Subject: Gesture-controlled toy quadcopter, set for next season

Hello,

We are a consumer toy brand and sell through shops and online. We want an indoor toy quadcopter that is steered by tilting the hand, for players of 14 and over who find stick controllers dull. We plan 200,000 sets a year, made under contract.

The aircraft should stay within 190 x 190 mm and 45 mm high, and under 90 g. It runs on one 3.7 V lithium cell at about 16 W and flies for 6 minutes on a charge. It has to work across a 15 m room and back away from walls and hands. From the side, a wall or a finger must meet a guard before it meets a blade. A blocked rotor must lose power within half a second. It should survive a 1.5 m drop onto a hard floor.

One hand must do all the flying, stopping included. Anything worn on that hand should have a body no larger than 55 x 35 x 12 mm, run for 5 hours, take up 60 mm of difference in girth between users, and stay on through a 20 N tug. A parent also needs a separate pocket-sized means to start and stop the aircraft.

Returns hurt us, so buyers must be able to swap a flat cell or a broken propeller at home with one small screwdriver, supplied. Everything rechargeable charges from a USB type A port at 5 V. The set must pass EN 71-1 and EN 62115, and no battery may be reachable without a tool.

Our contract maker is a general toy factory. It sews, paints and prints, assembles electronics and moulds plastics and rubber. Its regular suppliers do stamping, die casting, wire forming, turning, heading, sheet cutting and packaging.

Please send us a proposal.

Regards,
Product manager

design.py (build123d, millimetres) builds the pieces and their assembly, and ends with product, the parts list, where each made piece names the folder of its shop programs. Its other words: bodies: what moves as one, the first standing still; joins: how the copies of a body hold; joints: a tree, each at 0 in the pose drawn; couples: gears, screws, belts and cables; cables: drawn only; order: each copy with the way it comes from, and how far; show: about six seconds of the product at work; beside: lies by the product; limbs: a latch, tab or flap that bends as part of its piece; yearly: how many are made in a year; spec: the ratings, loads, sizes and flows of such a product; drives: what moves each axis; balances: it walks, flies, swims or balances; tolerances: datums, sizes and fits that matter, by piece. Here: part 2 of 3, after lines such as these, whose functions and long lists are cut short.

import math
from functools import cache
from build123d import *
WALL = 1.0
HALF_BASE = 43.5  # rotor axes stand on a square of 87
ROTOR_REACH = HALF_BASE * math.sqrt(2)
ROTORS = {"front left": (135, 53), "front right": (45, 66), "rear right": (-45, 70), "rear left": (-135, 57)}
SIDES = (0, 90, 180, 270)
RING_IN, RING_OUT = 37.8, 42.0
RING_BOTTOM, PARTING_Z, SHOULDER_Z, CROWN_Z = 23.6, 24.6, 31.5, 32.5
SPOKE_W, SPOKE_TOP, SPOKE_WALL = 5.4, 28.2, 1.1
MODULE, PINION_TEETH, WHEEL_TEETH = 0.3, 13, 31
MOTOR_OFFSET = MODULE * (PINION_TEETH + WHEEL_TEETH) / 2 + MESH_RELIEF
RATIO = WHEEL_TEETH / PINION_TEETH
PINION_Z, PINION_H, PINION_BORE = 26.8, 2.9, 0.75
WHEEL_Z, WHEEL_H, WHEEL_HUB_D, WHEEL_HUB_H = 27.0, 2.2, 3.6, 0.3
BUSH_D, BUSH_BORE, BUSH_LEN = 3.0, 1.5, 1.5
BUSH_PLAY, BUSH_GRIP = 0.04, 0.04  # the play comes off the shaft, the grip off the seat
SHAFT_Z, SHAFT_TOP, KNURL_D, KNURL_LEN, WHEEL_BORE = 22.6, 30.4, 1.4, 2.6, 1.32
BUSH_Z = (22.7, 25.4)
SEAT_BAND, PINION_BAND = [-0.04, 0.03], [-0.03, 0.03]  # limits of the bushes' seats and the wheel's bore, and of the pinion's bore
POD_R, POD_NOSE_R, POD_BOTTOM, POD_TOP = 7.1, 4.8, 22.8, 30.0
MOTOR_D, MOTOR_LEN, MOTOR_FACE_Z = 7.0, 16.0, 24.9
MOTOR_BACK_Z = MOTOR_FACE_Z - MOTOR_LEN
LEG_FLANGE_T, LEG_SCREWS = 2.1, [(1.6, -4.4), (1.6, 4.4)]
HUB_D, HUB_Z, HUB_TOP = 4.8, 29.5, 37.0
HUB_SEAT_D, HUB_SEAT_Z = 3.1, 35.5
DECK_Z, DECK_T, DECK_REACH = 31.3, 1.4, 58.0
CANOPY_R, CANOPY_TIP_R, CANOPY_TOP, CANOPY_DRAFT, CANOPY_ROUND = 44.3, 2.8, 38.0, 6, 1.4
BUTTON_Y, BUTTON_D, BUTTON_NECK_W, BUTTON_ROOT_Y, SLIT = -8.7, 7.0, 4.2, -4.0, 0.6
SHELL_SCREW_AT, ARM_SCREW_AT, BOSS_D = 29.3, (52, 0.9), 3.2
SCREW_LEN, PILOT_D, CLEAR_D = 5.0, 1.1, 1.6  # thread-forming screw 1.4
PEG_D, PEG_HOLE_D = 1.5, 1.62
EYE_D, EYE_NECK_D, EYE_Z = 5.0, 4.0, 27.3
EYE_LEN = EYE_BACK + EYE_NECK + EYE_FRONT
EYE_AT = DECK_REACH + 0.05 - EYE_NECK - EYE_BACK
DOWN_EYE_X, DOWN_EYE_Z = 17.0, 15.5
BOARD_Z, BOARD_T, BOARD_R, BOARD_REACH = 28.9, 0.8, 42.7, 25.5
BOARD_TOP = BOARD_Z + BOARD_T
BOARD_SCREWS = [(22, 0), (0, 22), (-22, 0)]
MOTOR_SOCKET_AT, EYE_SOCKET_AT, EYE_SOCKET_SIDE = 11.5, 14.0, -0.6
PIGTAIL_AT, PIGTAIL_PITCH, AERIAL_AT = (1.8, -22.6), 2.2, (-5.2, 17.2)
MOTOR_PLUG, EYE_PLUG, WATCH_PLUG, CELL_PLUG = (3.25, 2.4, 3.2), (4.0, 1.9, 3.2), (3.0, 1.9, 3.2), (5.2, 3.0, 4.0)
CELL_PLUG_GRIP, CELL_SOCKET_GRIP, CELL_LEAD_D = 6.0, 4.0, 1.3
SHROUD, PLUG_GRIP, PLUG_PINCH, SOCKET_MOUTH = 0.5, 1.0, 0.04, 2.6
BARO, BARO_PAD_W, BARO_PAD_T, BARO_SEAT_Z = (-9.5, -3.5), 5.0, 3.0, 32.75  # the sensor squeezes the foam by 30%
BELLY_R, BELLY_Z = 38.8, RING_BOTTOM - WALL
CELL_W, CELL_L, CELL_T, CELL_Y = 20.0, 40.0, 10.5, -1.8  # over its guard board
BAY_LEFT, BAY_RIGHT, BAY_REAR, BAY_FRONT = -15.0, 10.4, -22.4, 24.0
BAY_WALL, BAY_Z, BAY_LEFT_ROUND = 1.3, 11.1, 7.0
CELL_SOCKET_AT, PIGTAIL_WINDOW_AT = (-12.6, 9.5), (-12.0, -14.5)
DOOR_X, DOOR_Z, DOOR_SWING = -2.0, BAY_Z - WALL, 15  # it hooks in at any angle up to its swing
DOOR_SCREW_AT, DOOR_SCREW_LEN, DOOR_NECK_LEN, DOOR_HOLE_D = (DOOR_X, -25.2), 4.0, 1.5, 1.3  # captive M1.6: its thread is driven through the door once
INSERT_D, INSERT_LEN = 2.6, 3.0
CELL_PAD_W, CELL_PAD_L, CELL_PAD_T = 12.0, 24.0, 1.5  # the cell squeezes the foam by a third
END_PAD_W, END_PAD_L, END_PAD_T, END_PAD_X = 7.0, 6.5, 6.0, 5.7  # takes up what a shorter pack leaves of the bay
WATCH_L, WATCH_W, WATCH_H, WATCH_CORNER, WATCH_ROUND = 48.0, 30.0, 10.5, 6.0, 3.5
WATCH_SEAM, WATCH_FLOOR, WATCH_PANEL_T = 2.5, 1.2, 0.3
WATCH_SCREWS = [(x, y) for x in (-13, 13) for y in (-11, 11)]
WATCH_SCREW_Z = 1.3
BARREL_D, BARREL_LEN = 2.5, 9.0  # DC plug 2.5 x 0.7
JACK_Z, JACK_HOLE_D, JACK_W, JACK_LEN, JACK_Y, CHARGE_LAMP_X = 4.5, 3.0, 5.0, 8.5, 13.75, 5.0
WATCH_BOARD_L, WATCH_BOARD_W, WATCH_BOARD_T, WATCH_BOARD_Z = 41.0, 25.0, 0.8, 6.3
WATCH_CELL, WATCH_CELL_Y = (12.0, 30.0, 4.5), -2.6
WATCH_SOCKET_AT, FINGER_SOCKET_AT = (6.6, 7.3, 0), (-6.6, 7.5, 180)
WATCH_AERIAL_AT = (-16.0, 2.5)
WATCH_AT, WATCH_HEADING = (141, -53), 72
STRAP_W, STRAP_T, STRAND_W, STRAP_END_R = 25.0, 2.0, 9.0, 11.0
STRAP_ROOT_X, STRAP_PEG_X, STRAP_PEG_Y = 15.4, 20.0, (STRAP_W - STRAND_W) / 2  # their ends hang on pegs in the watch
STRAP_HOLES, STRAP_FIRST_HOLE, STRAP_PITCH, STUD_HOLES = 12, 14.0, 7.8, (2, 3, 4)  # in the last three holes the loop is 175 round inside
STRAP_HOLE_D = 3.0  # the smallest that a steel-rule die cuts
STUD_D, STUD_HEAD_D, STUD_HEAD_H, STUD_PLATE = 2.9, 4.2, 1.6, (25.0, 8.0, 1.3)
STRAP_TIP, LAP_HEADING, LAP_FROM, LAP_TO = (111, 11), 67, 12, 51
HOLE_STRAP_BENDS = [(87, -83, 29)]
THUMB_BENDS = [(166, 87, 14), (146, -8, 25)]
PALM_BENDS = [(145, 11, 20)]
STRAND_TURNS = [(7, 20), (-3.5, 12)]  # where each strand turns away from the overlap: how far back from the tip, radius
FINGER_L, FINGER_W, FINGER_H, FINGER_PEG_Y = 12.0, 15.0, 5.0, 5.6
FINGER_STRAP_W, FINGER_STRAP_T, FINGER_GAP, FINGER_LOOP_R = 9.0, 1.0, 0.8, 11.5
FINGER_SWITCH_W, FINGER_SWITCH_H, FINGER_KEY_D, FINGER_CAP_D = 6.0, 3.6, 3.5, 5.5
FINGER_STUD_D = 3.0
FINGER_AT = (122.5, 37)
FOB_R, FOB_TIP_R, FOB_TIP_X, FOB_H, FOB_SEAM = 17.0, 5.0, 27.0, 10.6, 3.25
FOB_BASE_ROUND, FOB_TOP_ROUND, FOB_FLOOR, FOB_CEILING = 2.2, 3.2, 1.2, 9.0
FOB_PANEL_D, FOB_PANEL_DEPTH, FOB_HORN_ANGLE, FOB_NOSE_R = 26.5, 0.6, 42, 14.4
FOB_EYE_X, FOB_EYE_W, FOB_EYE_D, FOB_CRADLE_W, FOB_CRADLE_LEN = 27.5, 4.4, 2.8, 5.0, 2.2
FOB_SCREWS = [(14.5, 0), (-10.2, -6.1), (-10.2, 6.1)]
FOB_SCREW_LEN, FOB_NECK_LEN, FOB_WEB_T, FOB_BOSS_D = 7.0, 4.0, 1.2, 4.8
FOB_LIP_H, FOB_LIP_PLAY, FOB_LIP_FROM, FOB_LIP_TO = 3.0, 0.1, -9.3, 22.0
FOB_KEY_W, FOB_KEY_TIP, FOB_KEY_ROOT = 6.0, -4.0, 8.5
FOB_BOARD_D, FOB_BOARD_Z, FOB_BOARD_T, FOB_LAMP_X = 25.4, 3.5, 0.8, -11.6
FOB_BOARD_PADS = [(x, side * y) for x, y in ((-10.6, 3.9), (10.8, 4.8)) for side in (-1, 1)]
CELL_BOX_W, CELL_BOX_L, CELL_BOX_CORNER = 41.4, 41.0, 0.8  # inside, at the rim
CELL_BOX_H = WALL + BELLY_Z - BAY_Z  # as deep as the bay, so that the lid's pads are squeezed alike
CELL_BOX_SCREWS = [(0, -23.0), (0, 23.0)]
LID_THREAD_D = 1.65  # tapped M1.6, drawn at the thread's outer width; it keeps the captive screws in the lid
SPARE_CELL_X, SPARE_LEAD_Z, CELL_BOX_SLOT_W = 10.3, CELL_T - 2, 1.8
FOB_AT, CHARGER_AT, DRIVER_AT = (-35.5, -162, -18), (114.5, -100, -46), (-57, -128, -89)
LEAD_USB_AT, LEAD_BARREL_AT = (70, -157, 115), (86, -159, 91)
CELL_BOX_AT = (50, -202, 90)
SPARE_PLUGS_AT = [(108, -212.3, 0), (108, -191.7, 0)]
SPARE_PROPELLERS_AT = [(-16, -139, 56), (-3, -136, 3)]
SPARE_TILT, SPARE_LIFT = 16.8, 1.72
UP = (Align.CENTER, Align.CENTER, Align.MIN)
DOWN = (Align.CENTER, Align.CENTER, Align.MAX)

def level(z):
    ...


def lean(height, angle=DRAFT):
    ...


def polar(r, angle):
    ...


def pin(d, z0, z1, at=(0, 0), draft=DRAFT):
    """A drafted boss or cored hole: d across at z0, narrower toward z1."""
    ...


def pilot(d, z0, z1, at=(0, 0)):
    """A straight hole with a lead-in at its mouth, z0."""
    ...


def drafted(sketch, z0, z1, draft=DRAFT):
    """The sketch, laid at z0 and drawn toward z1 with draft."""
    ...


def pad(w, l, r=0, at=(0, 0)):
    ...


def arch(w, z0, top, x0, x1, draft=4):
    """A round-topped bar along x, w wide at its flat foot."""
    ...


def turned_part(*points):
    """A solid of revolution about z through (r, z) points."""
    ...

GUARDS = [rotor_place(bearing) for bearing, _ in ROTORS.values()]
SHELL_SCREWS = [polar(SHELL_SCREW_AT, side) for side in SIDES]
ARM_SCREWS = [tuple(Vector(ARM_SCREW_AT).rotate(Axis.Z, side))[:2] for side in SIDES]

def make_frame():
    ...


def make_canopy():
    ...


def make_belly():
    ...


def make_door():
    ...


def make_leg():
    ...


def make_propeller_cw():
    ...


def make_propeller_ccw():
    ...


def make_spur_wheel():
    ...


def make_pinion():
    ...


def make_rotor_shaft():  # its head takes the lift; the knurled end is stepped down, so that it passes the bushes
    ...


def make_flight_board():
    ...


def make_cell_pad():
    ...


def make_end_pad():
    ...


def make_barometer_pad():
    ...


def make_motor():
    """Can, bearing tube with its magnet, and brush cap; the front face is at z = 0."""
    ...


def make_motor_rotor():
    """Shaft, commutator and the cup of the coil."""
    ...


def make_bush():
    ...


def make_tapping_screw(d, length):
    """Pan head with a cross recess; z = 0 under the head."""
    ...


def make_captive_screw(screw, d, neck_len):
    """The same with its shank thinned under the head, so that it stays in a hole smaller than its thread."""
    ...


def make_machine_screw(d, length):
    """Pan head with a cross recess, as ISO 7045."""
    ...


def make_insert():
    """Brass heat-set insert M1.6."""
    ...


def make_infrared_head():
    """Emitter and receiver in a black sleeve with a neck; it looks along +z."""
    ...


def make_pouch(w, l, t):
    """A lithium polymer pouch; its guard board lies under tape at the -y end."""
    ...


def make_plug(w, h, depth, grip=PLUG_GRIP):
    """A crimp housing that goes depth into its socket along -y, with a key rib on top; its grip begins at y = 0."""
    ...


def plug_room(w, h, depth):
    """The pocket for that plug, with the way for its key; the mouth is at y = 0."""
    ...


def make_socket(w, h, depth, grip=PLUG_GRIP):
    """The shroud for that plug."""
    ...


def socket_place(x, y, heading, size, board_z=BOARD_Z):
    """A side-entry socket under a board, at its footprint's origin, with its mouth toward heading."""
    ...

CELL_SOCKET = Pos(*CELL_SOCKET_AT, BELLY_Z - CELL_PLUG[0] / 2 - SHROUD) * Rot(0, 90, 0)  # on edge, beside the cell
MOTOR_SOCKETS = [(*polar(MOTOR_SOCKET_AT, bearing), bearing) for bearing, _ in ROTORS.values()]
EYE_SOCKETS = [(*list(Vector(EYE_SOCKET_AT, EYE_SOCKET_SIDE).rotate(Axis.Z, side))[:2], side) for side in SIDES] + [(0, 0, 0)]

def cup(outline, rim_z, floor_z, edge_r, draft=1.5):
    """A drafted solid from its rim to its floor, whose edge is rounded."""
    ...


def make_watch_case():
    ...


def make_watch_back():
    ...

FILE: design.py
@cache
def make_watch_board():
    with BuildPart() as board:
        with BuildSketch():
            Rectangle(WATCH_BOARD_L, WATCH_BOARD_W)
            for x, y in WATCH_SCREWS:
                with Locations((x + math.copysign(4, x), y + math.copysign(4, y))):
                    RectangleRounded(BOSS_D + 8.3, BOSS_D + 8.3, 1, mode=Mode.SUBTRACT)
        extrude(amount=WATCH_BOARD_T)
    return board.part


def make_charging_socket():
    """Takes the whole barrel that stands inside the flank; the mouth is at y = 0."""
    with BuildPart() as jack:
        Box(JACK_W, JACK_LEN, 2 * (WATCH_BOARD_Z - JACK_Z), align=(Align.CENTER, Align.MAX, Align.CENTER))
        add(Rot(90, 0, 0) * (pin(BARREL_D + 0.1, 0, JACK_LEN - 0.5, draft=0) - pin(0.7, 2.5, JACK_LEN, draft=0)), mode=Mode.SUBTRACT)
    return jack.part


WATCH = Location(Plane((*WATCH_AT, WATCH_W / 2), x_dir=(*polar(1, WATCH_HEADING), 0), z_dir=(*polar(1, WATCH_HEADING - 90), 0))) * Pos(0, 0, -WATCH_H / 2)
WATCH_SOCKET, FINGER_SOCKET = socket_place(*WATCH_SOCKET_AT, WATCH_PLUG, WATCH_BOARD_Z), socket_place(*FINGER_SOCKET_AT, EYE_PLUG, WATCH_BOARD_Z)  # in the watch
STRAPS = Pos(*WATCH_AT, WATCH_W / 2)  # both straps have their origin in the middle of the watch


def on_case(x):
    """A point of the straps' middle line in the case, x along the watch."""
    return Vector(x, WATCH_H / 2 - WATCH_SEAM - STRAP_T / 2).rotate(Axis.Z, WATCH_HEADING)


def on_lap(back, inward=0):
    """A point where the straps overlap, so far back from the holed strap's tip."""
    return Vector(STRAP_TIP) - Vector(WATCH_AT) + Vector(-back, -inward).rotate(Axis.Z, LAP_HEADING)


def middle_line(corners):
    """Straights and arcs through corners, each a point and its radius."""
    edges, last = [], corners[0][0]
    for (a, _), (b, r), (c, _) in zip(corners, corners[1:], corners[2:]):
        into, out = (b - a).normalized(), (c - b).normalized()
        run = lean(r, into.get_angle(out) / 2)
        edges += [Edge.make_line(last, b - into * run), Edge.make_tangent_arc(b - into * run, into, b + out * run)]
        last = b + out * run
    return edges + [Edge.make_line(last, corners[-1][0])]


def band(edges, z0, z1):
    """A strip of the straps' thickness that stands on a middle line."""
    beside = lambda edge, t, way: edge @ t + (edge % t).rotate(Axis.Z, 90) * (way * STRAP_T / 2)
    with BuildPart() as strip:
        with BuildSketch(level(z0)):
            with BuildLine():
                for edge in edges:
                    for way in (-1, 1):
                        a, b, c = (beside(edge, t, way) for t in (0, 0.5, 1))
                        Line(a, c) if edge.geom_type == GeomType.LINE else ThreePointArc(a, b, c)
                Line(beside(edges[0], 0, -1), beside(edges[0], 0, 1))
                Line(beside(edges[-1], 1, -1), beside(edges[-1], 1, 1))
            make_face()
        extrude(amount=z1 - z0, dir=(0, 0, 1))
    return strip.part


def bends(rows):
    return [(Vector(x, y) - Vector(WATCH_AT), r) for x, y, r in rows]


def across(point, way, d, z=0):
    """A hole through a strap at a point of its middle line."""
    normal = way.rotate(Axis.Z, 90)
    return Solid.make_cylinder(d / 2, 2 * STRAP_T, Plane(point - normal * STRAP_T + Vector(0, 0, z), z_dir=normal))


def peg_holes(way):
    return [across(on_case(way * STRAP_PEG_X), Vector(*polar(1, WATCH_HEADING)), STRAP_HOLE_D, side * STRAP_PEG_Y) for side in (-1, 1)]


def round_end(strip, point):
    ends = [e for e in strip.edges().filter_by(GeomType.LINE) if abs(e.length - STRAP_T) < 0.01 and math.dist(list(e.center())[:2], list(point)[:2]) < 0.01]
    return strip.fillet(STRAP_END_R, ends)


def from_tip(hole):
    return STRAP_FIRST_HOLE + STRAP_PITCH * (hole - 1)


def holed_line():
    """From the holed strap's tip to its end in the watch."""
    return middle_line([(on_lap(0), 0), (on_lap(LAP_TO + 5), 14), *bends(HOLE_STRAP_BENDS), (on_case(-WATCH_L / 2 - 4), 7.5), (on_case(-STRAP_ROOT_X), 0)])


@cache
def make_holed_strap():  # a flat strip, drawn in the curve that it takes when it is closed
    line = holed_line()
    path = Wire(line)
    with BuildPart() as strap:
        add(round_end(band(line, -STRAP_W / 2, STRAP_W / 2), on_lap(0)))
        spots = [from_tip(hole) / path.length for hole in range(1, STRAP_HOLES + 1)]
        add([*peg_holes(-1), *(across(path @ t, path % t, STRAP_HOLE_D) for t in spots)], mode=Mode.SUBTRACT)
    return strap.part


def strap_tail():
    return Edge.make_line(on_lap(LAP_TO, STRAP_T), on_lap(LAP_FROM, STRAP_T))


def strand_lines():
    """The two strands of the thumb strap, from its tail to the watch: the long one goes round the thumb, the short one across the palm."""
    return [middle_line([(on_lap(LAP_FROM, STRAP_T), 0), (on_lap(back, STRAP_T), r), *bends(rows), (on_case(WATCH_L / 2 + 10), 8), (on_case(STRAP_ROOT_X), 0)])
            for (back, r), rows in zip(STRAND_TURNS, (THUMB_BENDS, PALM_BENDS))]


@cache
def make_thumb_strap():  # a flat fork, drawn as it is closed; its strands meet in the watch and not just before it
    half, gap, way = STRAP_W / 2, STRAP_W / 2 - STRAND_W, Vector(*polar(1, LAP_HEADING))
    tail, (thumb, palm) = strap_tail(), strand_lines()
    with BuildPart() as strap:
        add([round_end(band([tail], -half, half), tail @ 0), band(thumb, gap, half), band(palm, -half, -gap)])
        add(across(tail @ 1, way, 2 * gap - 0.1), mode=Mode.SUBTRACT)
        add([*peg_holes(1), *(across(on_lap(from_tip(hole), STRAP_T), way, STRAP_HOLE_D) for hole in STUD_HOLES)], mode=Mode.SUBTRACT)
    return strap.part


@cache
def make_stud_plate():
    """Its three studs are pushed through both straps, toward +y."""
    length, width, thick = STUD_PLATE
    r, head, neck = STUD_D / 2, STUD_HEAD_D / 2, 2 * STRAP_T
    with BuildPart() as plate:
        add([drafted(pad(length + 1, thick, 0, (0, -thick / 2)), 0, way * width / 2) for way in (-1, 1)])
        with BuildSketch(Plane.XZ):
            SlotOverall(length, width - 0.2)
        extrude(amount=thick + 1, both=True, mode=Mode.INTERSECT)
        with GridLocations(STRAP_PITCH, 0, len(STUD_HOLES), 1):
            add(Rot(-90, 0, 0) * turned_part((0, -0.5), (r, -0.5), (r, neck), (head, neck), (head, neck + 0.5), (r - 0.3, neck + STUD_HEAD_H), (0, neck + STUD_HEAD_H)))
    return plate.part


# ---- Finger button: its housing and back clamp the strap ----
def finger_housing_skin():
    return cup(pad(FINGER_L, FINGER_W, 1.6), 0, FINGER_H, 1.0)


@cache
def make_button_housing():
    with BuildPart() as housing:
        add(finger_housing_skin())
        add(drafted(pad(FINGER_L - 2 * WALL, FINGER_SWITCH_W + 0.3, 0.4), 0, FINGER_SWITCH_H), mode=Mode.SUBTRACT)
        add(pin(FINGER_CAP_D + 0.4, FINGER_SWITCH_H, FINGER_H), mode=Mode.SUBTRACT)
        add(arch(1.6, 0, 2.6, FINGER_L / 2 - 2, FINGER_L / 2 + 1, 2), mode=Mode.SUBTRACT)
        for way in (-1, 1):  # peg holes and corings
            add(pilot(PEG_HOLE_D, 0, FINGER_H - WALL, (0, way * FINGER_PEG_Y)), mode=Mode.SUBTRACT)
            add([drafted(pad(3, 2.3, 0.5, (x, way * (FINGER_PEG_Y - 0.3))), 0, FINGER_H - WALL) for x in (-3.3, 3.3)], mode=Mode.SUBTRACT)
    return housing.part


@cache
def make_button_back():
    with BuildPart() as back:
        add(drafted(pad(FINGER_L - 2, FINGER_W, 1.6), -FINGER_GAP, -FINGER_GAP - WALL))
        add(pin(FINGER_STUD_D, -FINGER_GAP, 0))  # passes through the strap, and carries the switch
        for way in (-1, 1):
            add(drafted(pad(FINGER_L - 5, 2, 0.5, (0, way * (FINGER_PEG_Y + 0.1))), -FINGER_GAP, 0))
            add(pin(PEG_D, 0, 2.8, (0, way * FINGER_PEG_Y), 0))
            chamfer(back.edges().group_by(Axis.Z)[-1].filter_by(lambda e: e.center().Y * way > 0), 0.2)
    return back.part


def make_finger_strap():
    """Hook-and-loop tape that lies flat through the button. Its ends overlap; it is drawn as a closed ring"""
    with BuildPart() as strap:
        with BuildSketch(Plane.XZ):
            for inset, mode in ((0, Mode.ADD), (FINGER_STRAP_T, Mode.SUBTRACT)):
                r, drop = FINGER_LOOP_R - inset, math.sqrt(FINGER_LOOP_R**2 - (FINGER_L / 2 + 1) ** 2)
                w = math.sqrt(r**2 - (drop - inset) ** 2)
                with BuildLine():
                    Line((-w, -inset), (w, -inset))
                    ThreePointArc((w, -inset), (0, -drop - r), (-w, -inset))
                make_face(mode=mode)
        extrude(amount=FINGER_STRAP_W / 2, both=True)
        add(pin(FINGER_STUD_D + 0.05, 0, -FINGER_STRAP_T, draft=0), mode=Mode.SUBTRACT)
    return strap.part


def make_finger_switch():
    with BuildPart() as switch:
        Box(FINGER_SWITCH_W, FINGER_SWITCH_W, FINGER_SWITCH_H, align=UP)
        add(pin(FINGER_KEY_D + 0.1, FINGER_SWITCH_H - 0.4, FINGER_SWITCH_H, draft=0), mode=Mode.SUBTRACT)
        add(pin(FINGER_KEY_D + 0.9, FINGER_SWITCH_H - 0.4, FINGER_SWITCH_H - 1.25, draft=0), mode=Mode.SUBTRACT)
    return switch.part


def make_finger_key():
    r, cap, z = FINGER_KEY_D / 2, FINGER_CAP_D / 2, FINGER_SWITCH_H - 1
    return turned_part((0, z), (r + 0.4, z), (r + 0.4, z + 0.6), (r, z + 0.6), (r, z + 1.5), (cap, z + 1.5), (cap, FINGER_H + 1), (cap - 0.3, FINGER_H + 1.3), (0, FINGER_H + 1.3))


FINGER = Location(Plane((*FINGER_AT, FINGER_W / 2), x_dir=(1, 0, 0), z_dir=(0, 1, 0)))


# ---- Teardrop remote ----
def fob_outline(inset=0):
    """An egg: a round head, and two arcs that run in to the tip."""
    r, tip = FOB_R - inset, FOB_TIP_R - inset
    flank = (FOB_TIP_X**2 + FOB_R**2 - FOB_TIP_R**2) / (2 * (FOB_R - FOB_TIP_R)) - inset
    toward = (Vector(FOB_TIP_X, 0) - Vector(0, r - flank)).normalized()
    x, y, _ = Vector(FOB_TIP_X, 0) + toward * tip
    with BuildSketch() as sketch:
        with BuildLine():
            ThreePointArc((0, r), (-r, 0), (0, -r))
            ThreePointArc((x, y), (FOB_TIP_X + tip, 0), (x, -y))
            for way in (-1, 1):
                TangentArc((0, way * r), (x, way * y), tangent=(1, 0))
        make_face()
    return sketch.sketch


def fob_nose(grow, z0, z1):
    """What is cut away between the two horns, at the end with the lamp."""
    angle = FOB_HORN_ANGLE + 4 * grow
    with BuildSketch() as wedge:
        Polygon((0, 0), polar(2 * FOB_R, 180 - angle), polar(2 * FOB_R, 180 + angle), align=None)
    past = math.copysign(0.2, z1 - z0)
    return drafted(wedge.sketch, z1 + past, z0 - past) - pin(2 * (FOB_NOSE_R - grow), z0 - 2 * past, z1 + 2 * past)


def fob_eye(grow=0):
    with BuildSketch() as sketch:
        with Locations((FOB_EYE_X, 0)):
            SlotOverall(FOB_EYE_W + 2 * grow, FOB_EYE_D + 2 * grow, rotation=90)
    return sketch.sketch


@cache
def fob_skin(floor_z):
    with BuildPart() as half:
        add(cup(fob_outline(), FOB_SEAM, floor_z, FOB_TOP_ROUND if floor_z else FOB_BASE_ROUND))
        add(fob_nose(0, FOB_SEAM, floor_z), mode=Mode.SUBTRACT)
        add(drafted(fob_eye(0.1), floor_z, FOB_SEAM), mode=Mode.SUBTRACT)
        if floor_z:  # the sunk round panel, open between the horns
            with BuildSketch() as panel:
                Circle(FOB_PANEL_D / 2)
                Polygon((0, 0), polar(2 * FOB_R, 181 - FOB_HORN_ANGLE), polar(2 * FOB_R, 179 + FOB_HORN_ANGLE), align=None)
            add(drafted(panel.sketch, floor_z + 0.1, floor_z - FOB_PANEL_DEPTH, 5), mode=Mode.SUBTRACT)
        else:  # the lamp's cradle, and pockets for the screws' heads
            add(drafted(pad(FOB_CRADLE_LEN + 1, FOB_CRADLE_W, 0.6, (0.5 - FOB_NOSE_R - FOB_CRADLE_LEN / 2, 0)), FOB_SEAM, 0.7))
            add([pin(3.0, floor_z, WATCH_SCREW_Z, at) for at in FOB_SCREWS], mode=Mode.SUBTRACT)
    return half.part


def fob_half(floor_z, inner_z, edge_r, boss_d):
    """Either shell, hollowed, with its half of the eye, of the screws' bosses and of the lamp's hole."""
    with BuildPart() as half:
        add(fob_skin(floor_z))
        room = cup(fob_outline(WALL), FOB_SEAM, inner_z, edge_r - WALL) - fob_nose(WALL, FOB_SEAM, inner_z)
        room -= drafted(pad(8, FOB_EYE_W + 2.4, 2.2, (FOB_EYE_X + 1.4, 0)), inner_z, FOB_SEAM)
        room -= [pin(boss_d, inner_z, FOB_SEAM, at) for at in FOB_SCREWS]
        add(room, mode=Mode.SUBTRACT)
        add(Solid.make_cylinder(1.6, 2.5 + FOB_CRADLE_LEN, Plane((0.5 - FOB_NOSE_R + WALL, 0, FOB_SEAM), z_dir=(-1, 0, 0))), mode=Mode.SUBTRACT)
        add([pin(1.8, inner_z, FOB_BOARD_Z + FOB_BOARD_T * bool(floor_z), at) for at in FOB_BOARD_PADS])  # clamp the board
    return half.part


@cache
def make_remote_top():
    thread_z = WATCH_SCREW_Z + FOB_NECK_LEN
    with BuildPart() as top:
        add(fob_half(FOB_H, FOB_CEILING, FOB_TOP_ROUND, BOSS_D + 0.2))
        for at in FOB_SCREWS:  # each thread runs free before it reaches the base, so that the screws undo one by one
            add([pin(CLEAR_D, FOB_SEAM, thread_z - 0.5, at), pilot(PILOT_D, thread_z - 0.5, FOB_CEILING - 0.1, at)], mode=Mode.SUBTRACT)
    return top.part


@cache
def make_remote_base():  # the button is a tongue in its floor
    lip_top = FOB_SEAM + FOB_LIP_H
    with BuildPart() as base:
        add(fob_half(0, FOB_FLOOR, FOB_BASE_ROUND, FOB_BOSS_D))
        lip = drafted(fob_outline(WALL + FOB_LIP_PLAY), FOB_SEAM, lip_top, 1.5) + cup(fob_outline(WALL / 2), FOB_SEAM, FOB_FLOOR - 0.3, 1.2)
        lip -= drafted(fob_outline(2 * WALL + FOB_LIP_PLAY), lip_top, 0)
        add(lip & drafted(pad(FOB_LIP_TO - FOB_LIP_FROM, 3 * FOB_R, 0, ((FOB_LIP_FROM + FOB_LIP_TO) / 2, 0)), 0, lip_top + 1))
        for at in FOB_SCREWS:
            add([pin(PILOT_D, 0, FOB_SEAM, at, 0), pin(CLEAR_D, FOB_SEAM, WATCH_SCREW_Z + FOB_WEB_T, at)], mode=Mode.SUBTRACT)
        length, middle = FOB_KEY_ROOT - FOB_KEY_TIP, (FOB_KEY_ROOT + FOB_KEY_TIP) / 2
        with BuildSketch():
            add(pad(length + 2 * SLIT, FOB_KEY_W + 2 * SLIT + 0.2, 0, (middle - 0.1, 0)))
            add(pad(length + 2, FOB_KEY_W, 0.8, (middle + 1, 0)), mode=Mode.SUBTRACT)
        extrude(amount=FOB_FLOOR + 0.2, mode=Mode.SUBTRACT)
    return base.part


@cache
def make_remote_board():  # the three bosses centre it and keep it from turning
    with BuildPart() as board:
        with BuildSketch():
            Circle(FOB_BOARD_D / 2)
            with Locations((FOB_LAMP_X + 0.3, 0)):
                Rectangle(5, FOB_BOARD_D, align=(Align.MAX, Align.CENTER), mode=Mode.SUBTRACT)
            with Locations(*FOB_SCREWS[1:]):
                Circle(BOSS_D / 2 + 0.2, mode=Mode.SUBTRACT)
        extrude(amount=FOB_BOARD_T)
    return board.part


def make_lamp():
    """LED 3, with its leads cut to 4."""
    with BuildPart() as lamp:
        add(turned_part((0, 0), (1.9, 0), (1.9, 1), (1.5, 1), (1.5, 5.16), (0, 5.16)))
        fillet(lamp.edges().group_by(Axis.Z)[-1], 1.45)
        with Locations((-1.25, 0, 0), (1.25, 0, 0)):
            Box(0.5, 0.5, 4, align=DOWN)
    return lamp.part


# ---- Box of the spare cells ----
def cell_box_outline(grow=0):
    return pad(CELL_BOX_W + 2 * grow, CELL_BOX_L + 2 * grow, CELL_BOX_CORNER + grow)


@cache
def make_cell_box():
    slot_z = WALL + SPARE_LEAD_Z - 1 - CELL_LEAD_D / 2 - 0.2
    with BuildPart() as box:
        add(drafted(cell_box_outline(WALL), CELL_BOX_H, 0))
        add([pin(2 * INSERT_D, CELL_BOX_H, 0, at) for at in CELL_BOX_SCREWS])
        add(drafted(cell_box_outline(), CELL_BOX_H, WALL), mode=Mode.SUBTRACT)
        for at in CELL_BOX_SCREWS:
            add([pilot(INSERT_D, CELL_BOX_H, CELL_BOX_H - INSERT_LEN - 1, at), pin(INSERT_D - 0.2, CELL_BOX_H, WALL, at)], mode=Mode.SUBTRACT)
        for x in (-SPARE_CELL_X, SPARE_CELL_X):  # slots for the leads, which the lid closes
            add(drafted(pad(CELL_BOX_SLOT_W, 4, 0, (x, -CELL_BOX_L / 2)), CELL_BOX_H, slot_z), mode=Mode.SUBTRACT)
    return box.part


@cache
def make_cell_lid():  # twice as thick between its screws, so that it can't be bent open
    with BuildPart() as lid:
        with BuildSketch(level(CELL_BOX_H)):
            add(cell_box_outline(WALL))
            with Locations(*CELL_BOX_SCREWS):
                Circle(INSERT_D)
                Circle(LID_THREAD_D / 2, mode=Mode.SUBTRACT)
        extrude(amount=WALL)
        add(drafted(cell_box_outline(), CELL_BOX_H + WALL, CELL_BOX_H + 2 * WALL))
    return lid.part


# ---- The rest of the set, bought ----
def make_usb_plug():
    """USB type A, 12 x 4.5, pointing to -x."""
    with BuildPart() as plug:
        Box(13, 12, 4.5, align=(Align.MAX, Align.CENTER, Align.CENTER))
        with Locations((-3, 0, 0.9)):
            Box(10, 11.4, 2.1, align=(Align.MAX, Align.CENTER, Align.CENTER), mode=Mode.SUBTRACT)
        with Locations([(x, y, 2.25) for x in (-7.5, -2.5) for y in (-2.8, 2.8)]):
            Box(2, 2.4, 0.7, mode=Mode.SUBTRACT)
    return plug.part


def make_charger():
    with BuildPart() as charger:
        Box(34, 16.5, 8, align=(Align.MIN, Align.CENTER, Align.CENTER))
        fillet(charger.edges().filter_by(Axis.Z).group_by(Axis.X)[-1], 3)
        fillet(charger.edges().filter_by(Plane.XY), 1.2)
        add(Location((34, 0, 0), -90) * plug_room(*CELL_PLUG), mode=Mode.SUBTRACT)  # keyed for the cell's plug
    return charger.part


def make_usb_grip():
    with BuildPart() as grip:
        Box(14, 15, 7.5, align=(Align.MIN, Align.CENTER, Align.CENTER))
        chamfer(grip.edges().filter_by(Axis.Z).group_by(Axis.X)[-1], 3)
        fillet(grip.edges().filter_by(Axis.X), 1.2)
        with Locations((5.5, 0, 0)), GridLocations(2, 15, 4, 2):  # finger ribs
            Cylinder(0.5, 8, mode=Mode.SUBTRACT)
        add(Rot(0, 90, 0) * turned_part((0, 14), (2.7, 14), (2.6, 15.5), (2, 15.5), (2, 16.3), (2.4, 16.3), (2.3, 17.6), (1.7, 17.6), (1.7, 18.4), (2.1, 18.4), (1.9, 20), (0, 20)))
    return grip.part


def make_barrel_grip():
    return turned_part((0, 0), (2.6, 0), (3.2, 0.6), (3.2, 10), (2.2, 12), (1.7, 16), (0, 16))


def make_barrel_plug():
    r = BARREL_D / 2
    return turned_part((0, 0), (r, 0), (r, 0.3 - BARREL_LEN), (r - 0.25, -BARREL_LEN), (0.4, -BARREL_LEN), (0.4, -3), (0, -3))


def make_driver_handle():
    return turned_part((0, 0), (3, 0), (3.6, 1), (3.6, 9), (3, 17), (3.6, 26), (3.6, 42), (3.1, 42.5), (3.6, 43), (3.6, 49), (3, 50), (0, 50))


def make_driver_blade():
    with BuildPart() as tip:
        add(turned_part((0, 0), (1, 0), (1, -34), (0.25, -36), (0, -36)))
        with Locations((0, 0, -34)), GridLocations(1.5, 1.5, 2, 2):
            Box(1.1, 1.1, 4, mode=Mode.SUBTRACT)
    return tip.part


def lying(at, height=0):
    return Location((at[0], at[1], height), at[2])


SPARE_PLUGS = [lying(at, CELL_PLUG[0] / 2 + 0.4) * Rot(0, 0, 90) * Rot(0, 90, 0) for at in SPARE_PLUGS_AT]  # on edge
CELL_BOX = lying(CELL_BOX_AT)
SPARE_CELLS = [CELL_BOX * Pos(x, 0, WALL) for x in (-SPARE_CELL_X, SPARE_CELL_X)]

if __name__ == "__main__":
    spins = [Location((*polar(ROTOR_REACH, bearing), 0), angle) for bearing, angle in ROTORS.values()]
    motors = [guard * Pos(MOTOR_OFFSET, 0, MOTOR_FACE_Z) for guard in GUARDS]
    # Each pinion is turned so that its teeth mesh with its wheel as that stands
    meshes = [Rot(0, 0, 180 + 180 / PINION_TEETH - (angle - bearing - 180) * RATIO) for bearing, angle in ROTORS.values()]
    upward = Rot(180, 0, 0)  # a screw driven from below
    motor_plugs = [socket_place(*at, MOTOR_PLUG) for at in MOTOR_SOCKETS]
    eye_plugs = [socket_place(*at, EYE_PLUG) for at in EYE_SOCKETS]
    fob, driver = lying(FOB_AT), lying(DRIVER_AT, 3.6) * Rot(0, 90, 0)
    charger, lead_usb, lead_barrel = lying(CHARGER_AT, 4), lying(LEAD_USB_AT, 7.5) * Rot(90, 0, 0), lying(LEAD_BARREL_AT, 3.2) * Rot(0, 90, 0)
    bush, shaft, motor, rotor, head = make_bush(), make_rotor_shaft(), make_motor(), make_motor_rotor(), make_infrared_head()
    screw, hub_screw = make_tapping_screw(1.4, SCREW_LEN), make_tapping_screw(1.2, 4)
    door_screw = make_captive_screw(make_machine_screw(1.6, DOOR_SCREW_LEN), 1.6, DOOR_NECK_LEN)
    fob_screw = make_captive_screw(make_tapping_screw(1.4, FOB_SCREW_LEN), 1.4, FOB_NECK_LEN)
    cell, plug, usb = make_pouch(CELL_W, CELL_L, CELL_T), make_plug(*CELL_PLUG, CELL_PLUG_GRIP), make_usb_plug()
    assembly = Compound(children=[
        Location() * make_frame(),  # Frame-1
        Location() * make_canopy(),  # Canopy-1
        Location() * make_belly(),  # Belly-1
        Location() * make_door(),  # Door-1
        *[guard * make_leg() for guard in GUARDS],  # Leg
        *[guard * Pos(0, 0, z) * bush for z in BUSH_Z for guard in GUARDS],  # Bush
        *[spin * Pos(0, 0, SHAFT_Z) * shaft for spin in spins],  # Rotor shaft
        *[spin * make_spur_wheel() for spin in spins],  # Spur wheel
        *[spin * make_propeller_cw() for spin in spins[::2]],  # Propeller CW
        *[spin * make_propeller_ccw() for spin in spins[1::2]],  # Propeller CCW
        *[spin * Pos(0, 0, HUB_SEAT_Z) * hub_screw for spin in spins],  # Propeller screw
        *[place * motor for place in motors],  # Motor
        *[place * rotor for place in motors],  # Motor rotor
        *[place * Pos(0, 0, PINION_Z - MOTOR_FACE_Z) * mesh * make_pinion() for place, mesh in zip(motors, meshes)],  # Pinion
        *[guard * Pos(*at, POD_BOTTOM - LEG_FLANGE_T) * upward * screw for guard in GUARDS for at in LEG_SCREWS],  # Shell screw
        *[Pos(*at, BOARD_Z) * upward * screw for at in BOARD_SCREWS],  # Shell screw
        *[Pos(*at, BELLY_Z) * upward * screw for at in SHELL_SCREWS + ARM_SCREWS],  # Shell screw
        Pos(*DOOR_SCREW_AT, BAY_Z) * upward * make_insert(),  # Door insert-1
        Pos(*DOOR_SCREW_AT, DOOR_Z) * upward * door_screw,  # Door screw-1
        Pos(0, 0, BOARD_Z) * make_flight_board(),  # Flight board-1
        *[place * make_socket(*MOTOR_PLUG) for place in motor_plugs],  # Motor socket
        *[place * make_plug(*MOTOR_PLUG) for place in motor_plugs],  # Motor plug
        *[place * make_socket(*EYE_PLUG) for place in eye_plugs],  # Sensor socket
        *[place * make_plug(*EYE_PLUG) for place in eye_plugs],  # Sensor plug
        CELL_SOCKET * make_socket(*CELL_PLUG, CELL_SOCKET_GRIP),  # Cell socket-1
        *[place * plug for place in (CELL_SOCKET, *SPARE_PLUGS)],  # Cell plug
        *[Rot(0, 0, side) * Pos(EYE_AT, 0, EYE_Z) * Rot(0, 90, 0) * head for side in SIDES],  # Infrared head
        Pos(DOWN_EYE_X, 0, DOWN_EYE_Z + EYE_LEN) * upward * head,  # Infrared head-5
        Pos(*BARO, BARO_SEAT_Z - BARO_PAD_T) * make_barometer_pad(),  # Barometer pad-1
        Pos(0, CELL_Y, BAY_Z) * make_cell_pad(),  # Cell pad-1
        Pos(END_PAD_X, BAY_FRONT - END_PAD_L / 2, BELLY_Z - END_PAD_T) * make_end_pad(),  # End pad-1
        Pos(0, CELL_Y, BELLY_Z - CELL_T) * Rot(0, 0, 180) * cell,  # Cell-1
        WATCH * make_watch_case(),  # Watch case-1
        WATCH * make_watch_back(),  # Watch back-1
        WATCH * Pos(0, 0, WATCH_BOARD_Z) * make_watch_board(),  # Watch board-1
        WATCH * Pos(0, JACK_Y, JACK_Z) * make_charging_socket(),  # Charging socket-1
        WATCH * WATCH_SOCKET * make_socket(*WATCH_PLUG),  # Watch socket-1
        WATCH * WATCH_SOCKET * make_plug(*WATCH_PLUG),  # Watch plug-1
        WATCH * FINGER_SOCKET * make_socket(*EYE_PLUG),  # Sensor socket-6
        WATCH * FINGER_SOCKET * make_plug(*EYE_PLUG),  # Sensor plug-6
        WATCH * Pos(0, WATCH_CELL_Y, WATCH_BOARD_Z - WATCH_CELL[2]) * Rot(0, 0, 90) * make_pouch(*WATCH_CELL),  # Watch cell-1
        *[WATCH * Pos(*at, WATCH_SCREW_Z) * upward * screw for at in WATCH_SCREWS],  # Shell screw
        STRAPS * make_holed_strap(),  # Holed strap-1
        STRAPS * make_thumb_strap(),  # Thumb strap-1
        STRAPS * Location(on_lap(from_tip(STUD_HOLES[1]), 1.5 * STRAP_T), LAP_HEADING) * make_stud_plate(),  # Stud plate-1
        FINGER * make_button_housing(),  # Button housing-1
        FINGER * make_button_back(),  # Button back-1
        FINGER * make_finger_switch(),  # Finger switch-1
        FINGER * make_finger_key(),  # Finger key-1
        FINGER * make_finger_strap(),  # Finger strap-1
        fob * make_remote_base(),  # Remote base-1
        fob * make_remote_top(),  # Remote top-1
        fob * Pos(0, 0, FOB_BOARD_Z) * make_remote_board(),  # Remote board-1
        fob * Pos(FOB_LAMP_X, 0, FOB_SEAM) * Rot(0, -90, 0) * Rot(0, 0, 90) * make_lamp(),  # Infrared lamp-1
        *[fob * Pos(*at, WATCH_SCREW_Z) * upward * fob_screw for at in FOB_SCREWS],  # Remote screw
        CELL_BOX * make_cell_box(),  # Cell box-1
        CELL_BOX * make_cell_lid(),  # Cell lid-1
        *[CELL_BOX * Pos(*at, CELL_BOX_H) * make_insert() for at in CELL_BOX_SCREWS],  # Door insert
        *[CELL_BOX * Pos(*at, CELL_BOX_H + WALL) * door_screw for at in CELL_BOX_SCREWS],  # Door screw
        *[place * Pos(0, 0, CELL_BOX_H - WALL - CELL_PAD_T) * make_cell_pad() for place in SPARE_CELLS],  # Cell pad
        *[place * cell for place in SPARE_CELLS],  # Cell
        lying(SPARE_PROPELLERS_AT[0], -HUB_Z) * make_propeller_cw(),  # Propeller CW-3
        lying(SPARE_PROPELLERS_AT[1], SPARE_LIFT) * Rot(0, SPARE_TILT, 60) * Pos(0, 0, -HUB_Z) * make_propeller_ccw(),  # Propeller CCW-3
        charger * make_charger(),  # Charger-1
        charger * usb,  # Charger plug-1
        lead_usb * make_usb_grip(),  # Lead USB grip-1
        lead_usb * usb,  # Lead USB plug-1
        lead_barrel * make_barrel_grip(),  # Lead barrel grip-1
        lead_barrel * make_barrel_plug(),  # Lead barrel plug-1
        driver * make_driver_handle(),  # Screwdriver handle-1
        driver * make_driver_blade(),  # Screwdriver blade-1
    ])


def copies(name, *numbers):
    return [f"{name}-{n}" for n in numbers]


def made(folder, material, finish, **more):
    return {"folder": folder, "material": material, "finish": finish, **more}


def bought(name, material, finish, grams, **more):
    return {"bought": name, "material": material, "finish": finish, "grams": grams, **more}


def way(place, direction):
    """A direction of a placed piece, in the product."""
    return [round(v, 4) for v in Vertex(*direction).moved(place).center() - place.position]


def point(place, at):
    return [round(v, 3) for v in Vertex(*at).moved(place).center()]


def cable(d, colour, place, *stations):
    return {"d": d, "finish": f"{colour} plastic", "through": [["frame", point(place, at), way(place, direction)] for at, direction in stations]}


X, Y, Z, BACK_X, BACK_Y, BACK_Z = [1, 0, 0], [0, 1, 0], [0, 0, 1], [-1, 0, 0], [0, -1, 0], [0, 0, -1]
FOUR = (1, 2, 3, 4)
PROPELLERS = ["Propeller CW-1", "Propeller CCW-1", "Propeller CW-2", "Propeller CCW-2"]
YELLOW, ORANGE = "#f5c518 plastic", "#f5a21b plastic"
MOTOR = "coreless motor 716, 7 x 16, 3.7 V, 50000 rpm"
SWITCH = "tact switch 6 x 6 with round cap, sold wired to a twin lead"
CHARGER = "USB charger for one lithium cell, 5 V 0.5 A"
USB_LEAD = "charging lead, USB A to barrel 2.5"
SCREWDRIVER = "cross-head screwdriver PH00"

def motor_lead(guard, y, colour):
    """Out of the motor's back, up the leg's duct, along under the spoke and through the ring to its plug."""
    r, x0, run_z = 2.2, MOTOR_OFFSET + 0.8, SPOKE_TOP - 2
    x1, plug_x = x0 + 2 * r, ROTOR_REACH - MOTOR_SOCKET_AT - SOCKET_MOUTH - PLUG_GRIP
    return cable(0.7, colour, guard, ((x0, y, MOTOR_BACK_Z), BACK_Z), ((x0 + r, y, MOTOR_BACK_Z - r), X), ((x1, y, MOTOR_BACK_Z), Z), ((x1, y, run_z - r), Z), ((x1 + r, y, run_z), X),
                 ((RING_OUT - 0.5, y, run_z), X), ((plug_x, 1.6 * y, BOARD_Z - 1.9), X))


def eye_lead(side):
    """From its plug along the slot between two rings, past both screw bosses."""
    z = BOARD_Z - EYE_PLUG[1] / 2 - SHROUD
    return cable(0.9, "grey", Rot(0, 0, side), ((EYE_SOCKET_AT + SOCKET_MOUTH + PLUG_GRIP, EYE_SOCKET_SIDE, z), X), ((21.4, -1.7, z - 0.4), (1, -0.25, -0.08)), ((SHELL_SCREW_AT, -2.5, z - 0.6), X),
                 ((34, -1.2, z - 0.6), (1, 0.3, 0)), ((HALF_BASE - 3, 0, z - 0.5), X), ((HALF_BASE + 1, 0, z - 0.5), X), ((ARM_SCREW_AT[0], -1.35, z - 0.4), X), ((EYE_AT, -1.35, z - 0.4), X))


def down_eye_lead():
    """Its slack lies in a loop on the belly, so that the belly can be held 50 off while the lead is plugged or pulled."""
    z, r = RING_BOTTOM + 0.6, 3.0
    return cable(0.9, "grey", Location(), ((SOCKET_MOUTH + PLUG_GRIP, 0, BOARD_Z - 1.45), X), ((9, 4, z + 0.3), (0.2, 1, -0.2)), ((4, 10, z), BACK_X), ((-4, 10, z), BACK_X), ((-7.5, 13.5, z), Y),
                 ((-4, 17, z), X), ((4, 16.5, z), (1, -0.3, 0)), ((12, 10, z), (1, -1, 0)), ((DOWN_EYE_X, r, z), BACK_Y), ((DOWN_EYE_X, 0, z - r), BACK_Z), ((DOWN_EYE_X, 0, DOWN_EYE_Z + EYE_LEN), BACK_Z))


def pigtail(side, colour):
    """From the board, over the belly and down through its window. 20 of it is free in the bay: the socket comes out clear of the rim, to be held in the fingers."""
    r, (x, y), end = 4.4, PIGTAIL_AT, point(CELL_SOCKET, (-side, -CELL_PLUG[2] - CELL_SOCKET_GRIP, 0))
    y, z, apart = y + side * PIGTAIL_PITCH / 2, BOARD_Z - r, 0.72 * side
    window_x, window_y = PIGTAIL_WINDOW_AT
    return cable(CELL_LEAD_D, colour, Location(), ((x, y, BOARD_Z), BACK_Z), ((x - r, y, z), BACK_X), ((-9 + 0.7 * apart, -19.6 + 0.7 * apart, z), (-1, 1, 0)),
                 ((window_x + apart, window_y, RING_BOTTOM - 0.6), (-0.2, 1, -0.75)), ((end[0] - 0.3, -7, end[2]), Y), (end, Y))


def cell_lead(side, colour):
    """From the plug round to the cell's end. The rest of its 35 mm lies folded in front of the cell"""
    r, y = 4.0, CELL_Y + CELL_L / 2
    x, _, z = start = point(CELL_SOCKET, (-side, CELL_PLUG_GRIP, 0))
    return cable(CELL_LEAD_D, colour, Location(), (start, Y), ((x, y, z), Y), ((x + r, y + r, z), X), ((x + 2 * r, y, z), BACK_Y))


def floor_cable(d, colour, *points):
    """A loose cable through points (x, y, z, heading)."""
    return cable(d, colour, Location(), *(((x, y, z), (*polar(1, heading), 0)) for x, y, z, heading in points))


def spare_lead(k, side, colour):
    """Out through its slot in the box, and down to its plug."""
    slot = [point(SPARE_CELLS[k], (0, -CELL_L / 2 - run, SPARE_LEAD_Z + side)) for run in (0, 4)]
    end = point(SPARE_PLUGS[k], (-side, CELL_PLUG_GRIP, 0))
    return floor_cable(CELL_LEAD_D, colour, *((*at, CELL_BOX_AT[2] - 90) for at in slot), (*end, SPARE_PLUGS_AT[k][2]))


def watch_cell_lead(side, colour):
    (x, y, z), end, r = point(WATCH_SOCKET, (side / 2, PLUG_GRIP, 0)), WATCH_CELL[1] / 2, 3.2 + side / 2
    return cable(0.5, colour, WATCH, ((x, y, z), X), ((end, y, z + 0.5), X), ((end + r, y - r, z + 0.5), BACK_Y), ((end, y - 2 * r, z + 0.5), BACK_X))


def finger_lead(side):
    """One core of the twin lead: from its plug past the cell, a turn and a quarter round a screw's boss, which takes the pull, out of the watch's back,
    along the thumb strap and into the finger button, where it is glued in with the back."""
    d, apart = 0.7, 0.37 * side
    start, z = point(FINGER_SOCKET, (side, PLUG_GRIP, 0)), WATCH_BOARD_Z - 0.9 + apart
    r, pitch, (boss_x, boss_y) = 2.05, 1.5, WATCH_SCREWS[0]
    turn = [(Vector(boss_x, boss_y, z - pitch * a / 360) + polar(r, 180 + a), (*polar(2 * math.pi * r, 270 + a), -pitch)) for a in range(0, 451, 90)]
    runs = (cable(d, "black", WATCH, (start, BACK_X), ((-15, 7.3, z), BACK_X), ((-17.6, 4.7, z), BACK_Y), ((-16.4, -6, z), (0.25, -1, 0)), *turn, ((-4, -13, z - 1.25 * pitch), X),
                  ((apart, -13, 1.2), BACK_Z), ((apart, -13.4, -1), (0, -0.3, -1))),
            floor_cable(d, "black", *((x + apart, y, z, heading) for x, y, z, heading in ((137, -42, 0.7, 70), (144, -23, 0.7, 60), (154, 6, 0.7, 85), (148, 28, 3, 125), (138, 37, 6.5, 160)))),
            cable(d, "black", FINGER, *(((x, apart, 1.4), BACK_X) for x in (FINGER_L / 2 + 1, FINGER_SWITCH_W / 2))))
    return {**runs[0], "through": [station for run in runs for station in run["through"]]}


product = {
    "name": "Gesture-controlled toy quadcopter",
    "yearly": 200000,
    "balances": True,
    "pieces": {
        "Frame": made("frame", "ABS", YELLOW),
        "Canopy": made("canopy", "ABS", YELLOW),
        "Belly": made("belly", "ABS", YELLOW),
        "Door": made("door", "ABS", YELLOW),
        "Leg": made("leg", "ABS", YELLOW),
        "Propeller CW": made("propeller_cw", "PA6", "black plastic"),
        "Propeller CCW": made("propeller_ccw", "PA6", "white plastic"),
        "Spur wheel": made("spur_wheel", "acetal (POM)", "#eadfce plastic"),
        "Pinion": made("pinion", "acetal (POM)", "white plastic"),
        "Rotor shaft": made("rotor_shaft", "stainless steel 304", "stainless steel"),
        "Flight board": made("flight_board", "FR4", "green plastic"),
        "Barometer pad": made("barometer_pad", "foam", "black foam"),
        "Cell pad": made("cell_pad", "foam", "black foam"),
        "End pad": made("end_pad", "foam", "black foam"),
        "Watch case": made("watch_case", "ABS", "black plastic"),
        "Watch back": made("watch_back", "ABS", "black plastic"),
        "Watch board": made("watch_board", "FR4", "green plastic"),
        "Holed strap": made("holed_strap", "silicone", "black rubber"),
        "Thumb strap": made("thumb_strap", "silicone", "black rubber"),
        "Stud plate": made("stud_plate", "ABS", "black plastic"),
        "Button housing": made("button_housing", "ABS", "black plastic"),
        "Button back": made("button_back", "ABS", "black plastic"),
        "Remote top": made("remote_top", "ABS", ORANGE),
        "Remote base": made("remote_base", "ABS", ORANGE),
        "Remote board": made("remote_board", "FR4", "green plastic"),
        "Cell box": made("cell_box", "ABS", "black plastic"),
        "Cell lid": made("cell_lid", "ABS", "black plastic"),
        "Motor": bought(MOTOR, "steel", "nickel", 2.4),  # two are bought for each direction, told apart by their leads
        "Motor rotor": bought(MOTOR, "steel", "copper", 0.6),
        "Bush": bought("oiled sintered bronze bush 1.5 x 3 x 1.5", "sintered bronze", "bronze", 0.05),
        "Propeller screw": {"bought": "TAPPING 1.2x4"},
        "Shell screw": {"bought": "TAPPING 1.4x5"},
        "Door screw": bought("captive pan-head screw M1.6 x 4, cross recess, thinned shank", "steel", "zinc steel", 0.11,
                             threads=[{"male": True, "d": 1.6, "pitch": 0.35, "from": [0, 0, -DOOR_NECK_LEN], "to": [0, 0, -DOOR_SCREW_LEN]}]),
        "Door insert": {"bought": "INSERT M1.6x3"},
        "Remote screw": bought("captive thread-forming screw 1.4 x 7, cross recess, thinned shank", "steel", "zinc steel", 0.09,
                               threads=[{"male": True, "d": 1.4, "pitch": -0.5, "from": [0, 0, -FOB_NECK_LEN], "to": [0, 0, -FOB_SCREW_LEN]}]),
        "Infrared head": bought("infrared proximity sensor, 940 nm, 38 kHz, 3 V", "ABS", "black plastic", 0.2),
        "Motor socket": bought("Molex PicoBlade socket 53261-0271, 2 A", "PA6", "white plastic", 0.08),
        "Motor plug": bought("Molex PicoBlade plug 51021-0200, 2 A", "PA6", "white plastic", 0.03),
        "Sensor socket": bought("JST SH socket SM03B-SRSS-TB", "PA6", "white plastic", 0.07),
        "Sensor plug": bought("JST SH plug SHR-03V-S", "PA6", "white plastic", 0.03),
        "Watch socket": bought("JST SH socket SM02B-SRSS-TB", "PA6", "white plastic", 0.05),
        "Watch plug": bought("JST SH plug SHR-02V-S", "PA6", "white plastic", 0.02),
        "Cell socket": bought("two-pole power socket, BT2.0 type, 9 A, 15 A in bursts, on a pigtail of AWG 22", "PA6", "white plastic", 0.3),
        "Cell plug": bought("two-pole power plug, BT2.0 type, 9 A, 15 A in bursts", "PA6", "white plastic", 0.25),
        "Cell": bought("lithium polymer cell 1052038, 40 long with protection, 3.7 V 620 mAh 25C", "aluminium", "aluminium", 16),
        "Watch cell": bought("lithium polymer cell 451228, 30 long with protection, 3.7 V 150 mAh", "aluminium", "aluminium", 3.4),
        "Charging socket": bought("barrel socket 2.5 x 0.7 with through-hole legs, 5 V", "PA6", "black plastic", 0.3),
        "Finger switch": bought(SWITCH, "PA6", "black plastic", 0.2),
        "Finger key": bought(SWITCH, "PA6", "black plastic", 0.05),
        "Finger strap": bought("hook-and-loop tape 9 wide", "fabric", "black fabric", 0.4),
        "Infrared lamp": {"bought": "LED 3", "finish": "clear"},  # an infrared one, 940 nm
        "Charger": bought(CHARGER, "ABS", "black plastic", 4),
        "Charger plug": bought(CHARGER, "steel", "nickel", 1.5),
        "Lead USB grip": bought(USB_LEAD, "PVC", "black plastic", 2.2),
        "Lead USB plug": bought(USB_LEAD, "steel", "nickel", 1.5),
        "Lead barrel grip": bought(USB_LEAD, "PVC", "black plastic", 0.6),
        "Lead barrel plug": bought(USB_LEAD, "brass", "nickel", 0.3),
        "Screwdriver handle": bought(SCREWDRIVER, "PP", "black plastic", 2),
        "Screwdriver blade": bought(SCREWDRIVER, "steel", "nickel", 1.2),
    },
    "bodies": {
        "frame": ["Frame-1"],
        **{f"{name} rotor": [f"Rotor shaft-{k}", f"Spur wheel-{k}", PROPELLERS[k - 1], f"Propeller screw-{k}"] for k, name in enumerate(ROTORS, 1)},
        **{f"{name} armature": [f"Motor rotor-{k}", f"Pinion-{k}"] for k, name in enumerate(ROTORS, 1)},
    },
    # The motors are gripped by crush ribs. The plugs hold by friction; the pads and the watch's cell stick by adhesive tape
    "joins": [
        *[[bush, "Frame-1", "press"] for bush in copies("Bush", *range(1, 9))],
        *[[f"{a}-{k}", f"{b}-{k}", "press"] for a, b in (("Rotor shaft", "Spur wheel"), ("Motor rotor", "Pinion"), ("Motor plug", "Motor socket")) for k in FOUR],
        *[[f"Sensor plug-{k}", f"Sensor socket-{k}", "press"] for k in (*FOUR, 5, 6)],
        *[[socket, "Flight board-1", "solder"] for socket in (*copies("Motor socket", *FOUR), *copies("Sensor socket", *FOUR, 5))],
        ["Door insert-1", "Belly-1", "press"],
        *[[insert, "Cell box-1", "press"] for insert in copies("Door insert", 2, 3)],
        ["Cell plug-1", "Cell socket-1", "press"],
        *[[motor, "Frame-1", "press"] for motor in copies("Motor", *FOUR)],
        ["Infrared head-5", "Belly-1", "glue"],
        ["Barometer pad-1", "Canopy-1", "glue"],
        ["Cell pad-1", "Door-1", "glue"],
        *[[foam, "Cell lid-1", "glue"] for foam in copies("Cell pad", 2, 3)],
        ["End pad-1", "Belly-1", "glue"],
        *[[socket, "Watch board-1", "solder"] for socket in ("Charging socket-1", "Watch socket-1", "Sensor socket-6")],
        ["Watch plug-1", "Watch socket-1", "press"],
        ["Watch cell-1", "Watch board-1", "glue"],
        ["Stud plate-1", "Holed strap-1", "snap"],
        ["Button back-1", "Button housing-1", "glue"],
        ["Infrared lamp-1", "Remote board-1", "solder"],
    ],
    # The three moulded press fits of each drive are held closer than the rest, so that the widest bore still grips
    "tolerances": {
        "Frame": {"features": [{"at": point(guard, (0, 0, z + BUSH_LEN / 2)), "d": BUSH_D - BUSH_GRIP, "size": SEAT_BAND} for guard in GUARDS for z in BUSH_Z]},
        "Pinion": {"features": [{"at": [0, 0, PINION_H / 2], "d": PINION_BORE, "size": PINION_BAND}]},
        "Spur wheel": {"features": [{"at": [0, 0, SHAFT_TOP - KNURL_LEN / 2], "d": WHEEL_BORE, "size": SEAT_BAND}]},
    },
    # Positive is the way that each rotor turns in flight
    "joints": [
        *[{"name": name, "type": "hinge", "on": "frame", "moves": f"{name} rotor", "at": point(guard, (0, 0, WHEEL_Z)), "axis": Z if k % 2 else BACK_Z} for k, (name, guard) in enumerate(zip(ROTORS, GUARDS))],
        *[{"name": f"{name} motor", "type": "hinge", "on": "frame", "moves": f"{name} armature", "at": point(guard, (MOTOR_OFFSET, 0, MOTOR_FACE_Z)), "axis": Z if k % 2 else BACK_Z}
          for k, (name, guard) in enumerate(zip(ROTORS, GUARDS))],
    ],
    "limbs": [{"name": "remote key", "of": "Remote base-1", "box": [[FOB_KEY_TIP - 0.3, -FOB_KEY_W / 2 - 0.3, -1], [FOB_KEY_ROOT, FOB_KEY_W / 2 + 0.3, 2]],
               "at": point(lying(FOB_AT), (FOB_KEY_ROOT, 0, 0.6)), "axis": way(lying(FOB_AT), Y), "range": [0, 2.5]}],
    "couples": [{"follows": f"{name} motor", "drive": name, "ratio": -RATIO, "between": [f"Pinion-{k}", f"Spur wheel-{k}"]} for k, name in enumerate(ROTORS, 1)],
    # 0.7 mN m an ampere through 31 : 13 at 90%. Hover: 22 g a rotor at 10500 rpm, 1.7 mN m and 1.2 A. Full thrust at 3.7 V: 33 g at 12800 rpm, 2.5 mN m and 1.7 A
    "drives": [{"joint": name, "by": [f"Motor-{k}", f"Motor rotor-{k}"], "rated": 0.0018, "peak": 0.0025, "speed": 77000, "brake": False} for k, name in enumerate(ROTORS, 1)],
    # Supply rails
    #   VBAT  Cell-1, 3.7 V, 4.8 A in hover and 7 A in bursts, through Cell plug-1 (9 A) and the pigtail (AWG 22) to J1; its return passes a shunt of 5 milliohms
    #   +3V0  regulator U5 from VBAT, 60 mA: controller U1, inertial sensor U2, barometer U3, radio U4, remote's receiver U6, shunt's amplifier U7, lamps
    #         The power button SW1 enables U5 and U1 holds it on; when U1 lets go the cell gives under 5 microamperes
    #   HEADS from +3V0 through Q5, 38 mA: U1 turns the infrared heads off between readings, and listens for the remote then
    #   watch: Watch cell-1 by Watch plug-1, 3.7 V, 20 mA, charged at 100 mA through Charging socket-1; remote: a CR2032 on its board
    # Motor-1 to -4: MOSFETs Q1 to Q4 (5.7 A) with freewheel diodes, sockets J2 to J5, two leads each of AWG 28, 1.7 A at full thrust
    #   A blocked rotor would take 4.3 A: U1 starts the motors on a ramp, reads the shunt through U7 (0.25 V an ampere), and cuts them within 0.1 s when it shows 0.8 A more than their duty asks
    # Infrared head-1 to -5: inputs of U1 by J6 to J10, a three-core lead each
    # Stop: the finger button (Sensor plug-6 on the watch's board, then radio) or the remote (U6, through the thin yellow canopy); U1 takes all four gates low, as their resistors do in reset
    "cables": [
        *[motor_lead(guard, y, colour) for k, guard in enumerate(GUARDS) for y, colour in zip((-0.37, 0.37), (("red", "blue"), ("white", "black"))[k % 2])],
        *[eye_lead(side) for side in SIDES],
        down_eye_lead(),
        *[lead(side, colour) for lead in (pigtail, cell_lead, watch_cell_lead) for side, colour in ((1, "red"), (-1, "black"))],
        finger_lead(-1),
        finger_lead(1),
        # Aerials: a quarter wave of wire on each radio
        cable(0.6, "white", Location(), ((*AERIAL_AT, BOARD_TOP), Z), ((AERIAL_AT[0] + 2.4, AERIAL_AT[1], DECK_Z + 2), (1, 0, 0.6)), ((3.5, 15, CANOPY_TOP - 3), (1, -1, 0)), ((18, 0, CANOPY_TOP - 3), (1, -0.7, 0))),
        cable(0.5, "white", WATCH, ((*WATCH_AERIAL_AT, WATCH_BOARD_Z + WATCH_BOARD_T), Z), ((WATCH_AERIAL_AT[0], WATCH_AERIAL_AT[1] - 1.7, 8.8), BACK_Y), ((WATCH_AERIAL_AT[0], -6, 8.8), BACK_Y),
              ((-13.5, -8.5, 8.8), X), ((4, -8.5, 8.8), X)),
        *[spare_lead(k, side, colour) for k in (0, 1)
          for side, colour in ((1, "red"), (-1, "black"))],
        floor_cable(2.2, "black", (*point(lying(LEAD_USB_AT), (20, 0, 7.5)), LEAD_USB_AT[2]), (45, -117, 3.4, 100), (62, -102.5, 3.4, 5), (89, -130, 1.1, -68), (96, -161, 1.1, -95), (89, -171, 1.1, 165),
                    (76, -152, 1.1, 118), (62, -132, 1.1, 130), (53, -115, 1.1, 85), (63, -108, 1.1, -15), (*point(lying(LEAD_BARREL_AT), (16, 0, 3.2)), LEAD_BARREL_AT[2] + 180)),
    ],
    "order": [
        {"put": ["Frame-1"]},
        {"put": copies("Bush", *FOUR), "from": BACK_Z, "travel": 10},
        {"put": copies("Bush", 5, 6, 7, 8), "from": Z, "travel": 12},
        {"put": copies("Rotor shaft", *FOUR), "from": BACK_Z, "travel": 15},
        {"put": copies("Spur wheel", *FOUR), "from": Z, "travel": 12},
        *[step for k in FOUR for step in (
            {"group": f"motor {k}", "steps": [{"put": [f"Motor-{k}", f"Motor rotor-{k}"]}, {"put": [f"Pinion-{k}"], "from": Z, "travel": 8}]},
            {"put": [f"@motor {k}"], "from": BACK_Z, "travel": 15})],
        {"put": copies("Leg", *FOUR), "from": BACK_Z, "travel": 20},
        {"put": copies("Shell screw", *range(1, 9)), "from": BACK_Z, "travel": 28},
        {"group": "board", "steps": [{"put": ["Flight board-1"]}, {"put": [*copies("Motor socket", *FOUR), *copies("Sensor socket", *FOUR, 5)], "from": BACK_Z, "travel": 8}]},
        {"put": ["@board"], "from": BACK_Z, "travel": 32},
        {"put": copies("Infrared head", *FOUR), "from": BACK_Z, "travel": 32},
        *[{"put": [f"{name}-{k}"], "path": [[*polar(size[2] + 0.2, heading), 0], [0, 0, -30]]}
          for name, size, sockets in (("Motor plug", MOTOR_PLUG, MOTOR_SOCKETS), ("Sensor plug", EYE_PLUG, EYE_SOCKETS[:4])) for k, (_, _, heading) in enumerate(sockets, 1)],
        {"put": copies("Shell screw", 9, 10, 11), "from": BACK_Z, "travel": 34},
        {"group": "canopy", "steps": [{"put": ["Canopy-1"]}, {"put": ["Barometer pad-1"], "from": BACK_Z, "travel": 15}]},
        {"put": ["@canopy"], "from": Z, "travel": 15},
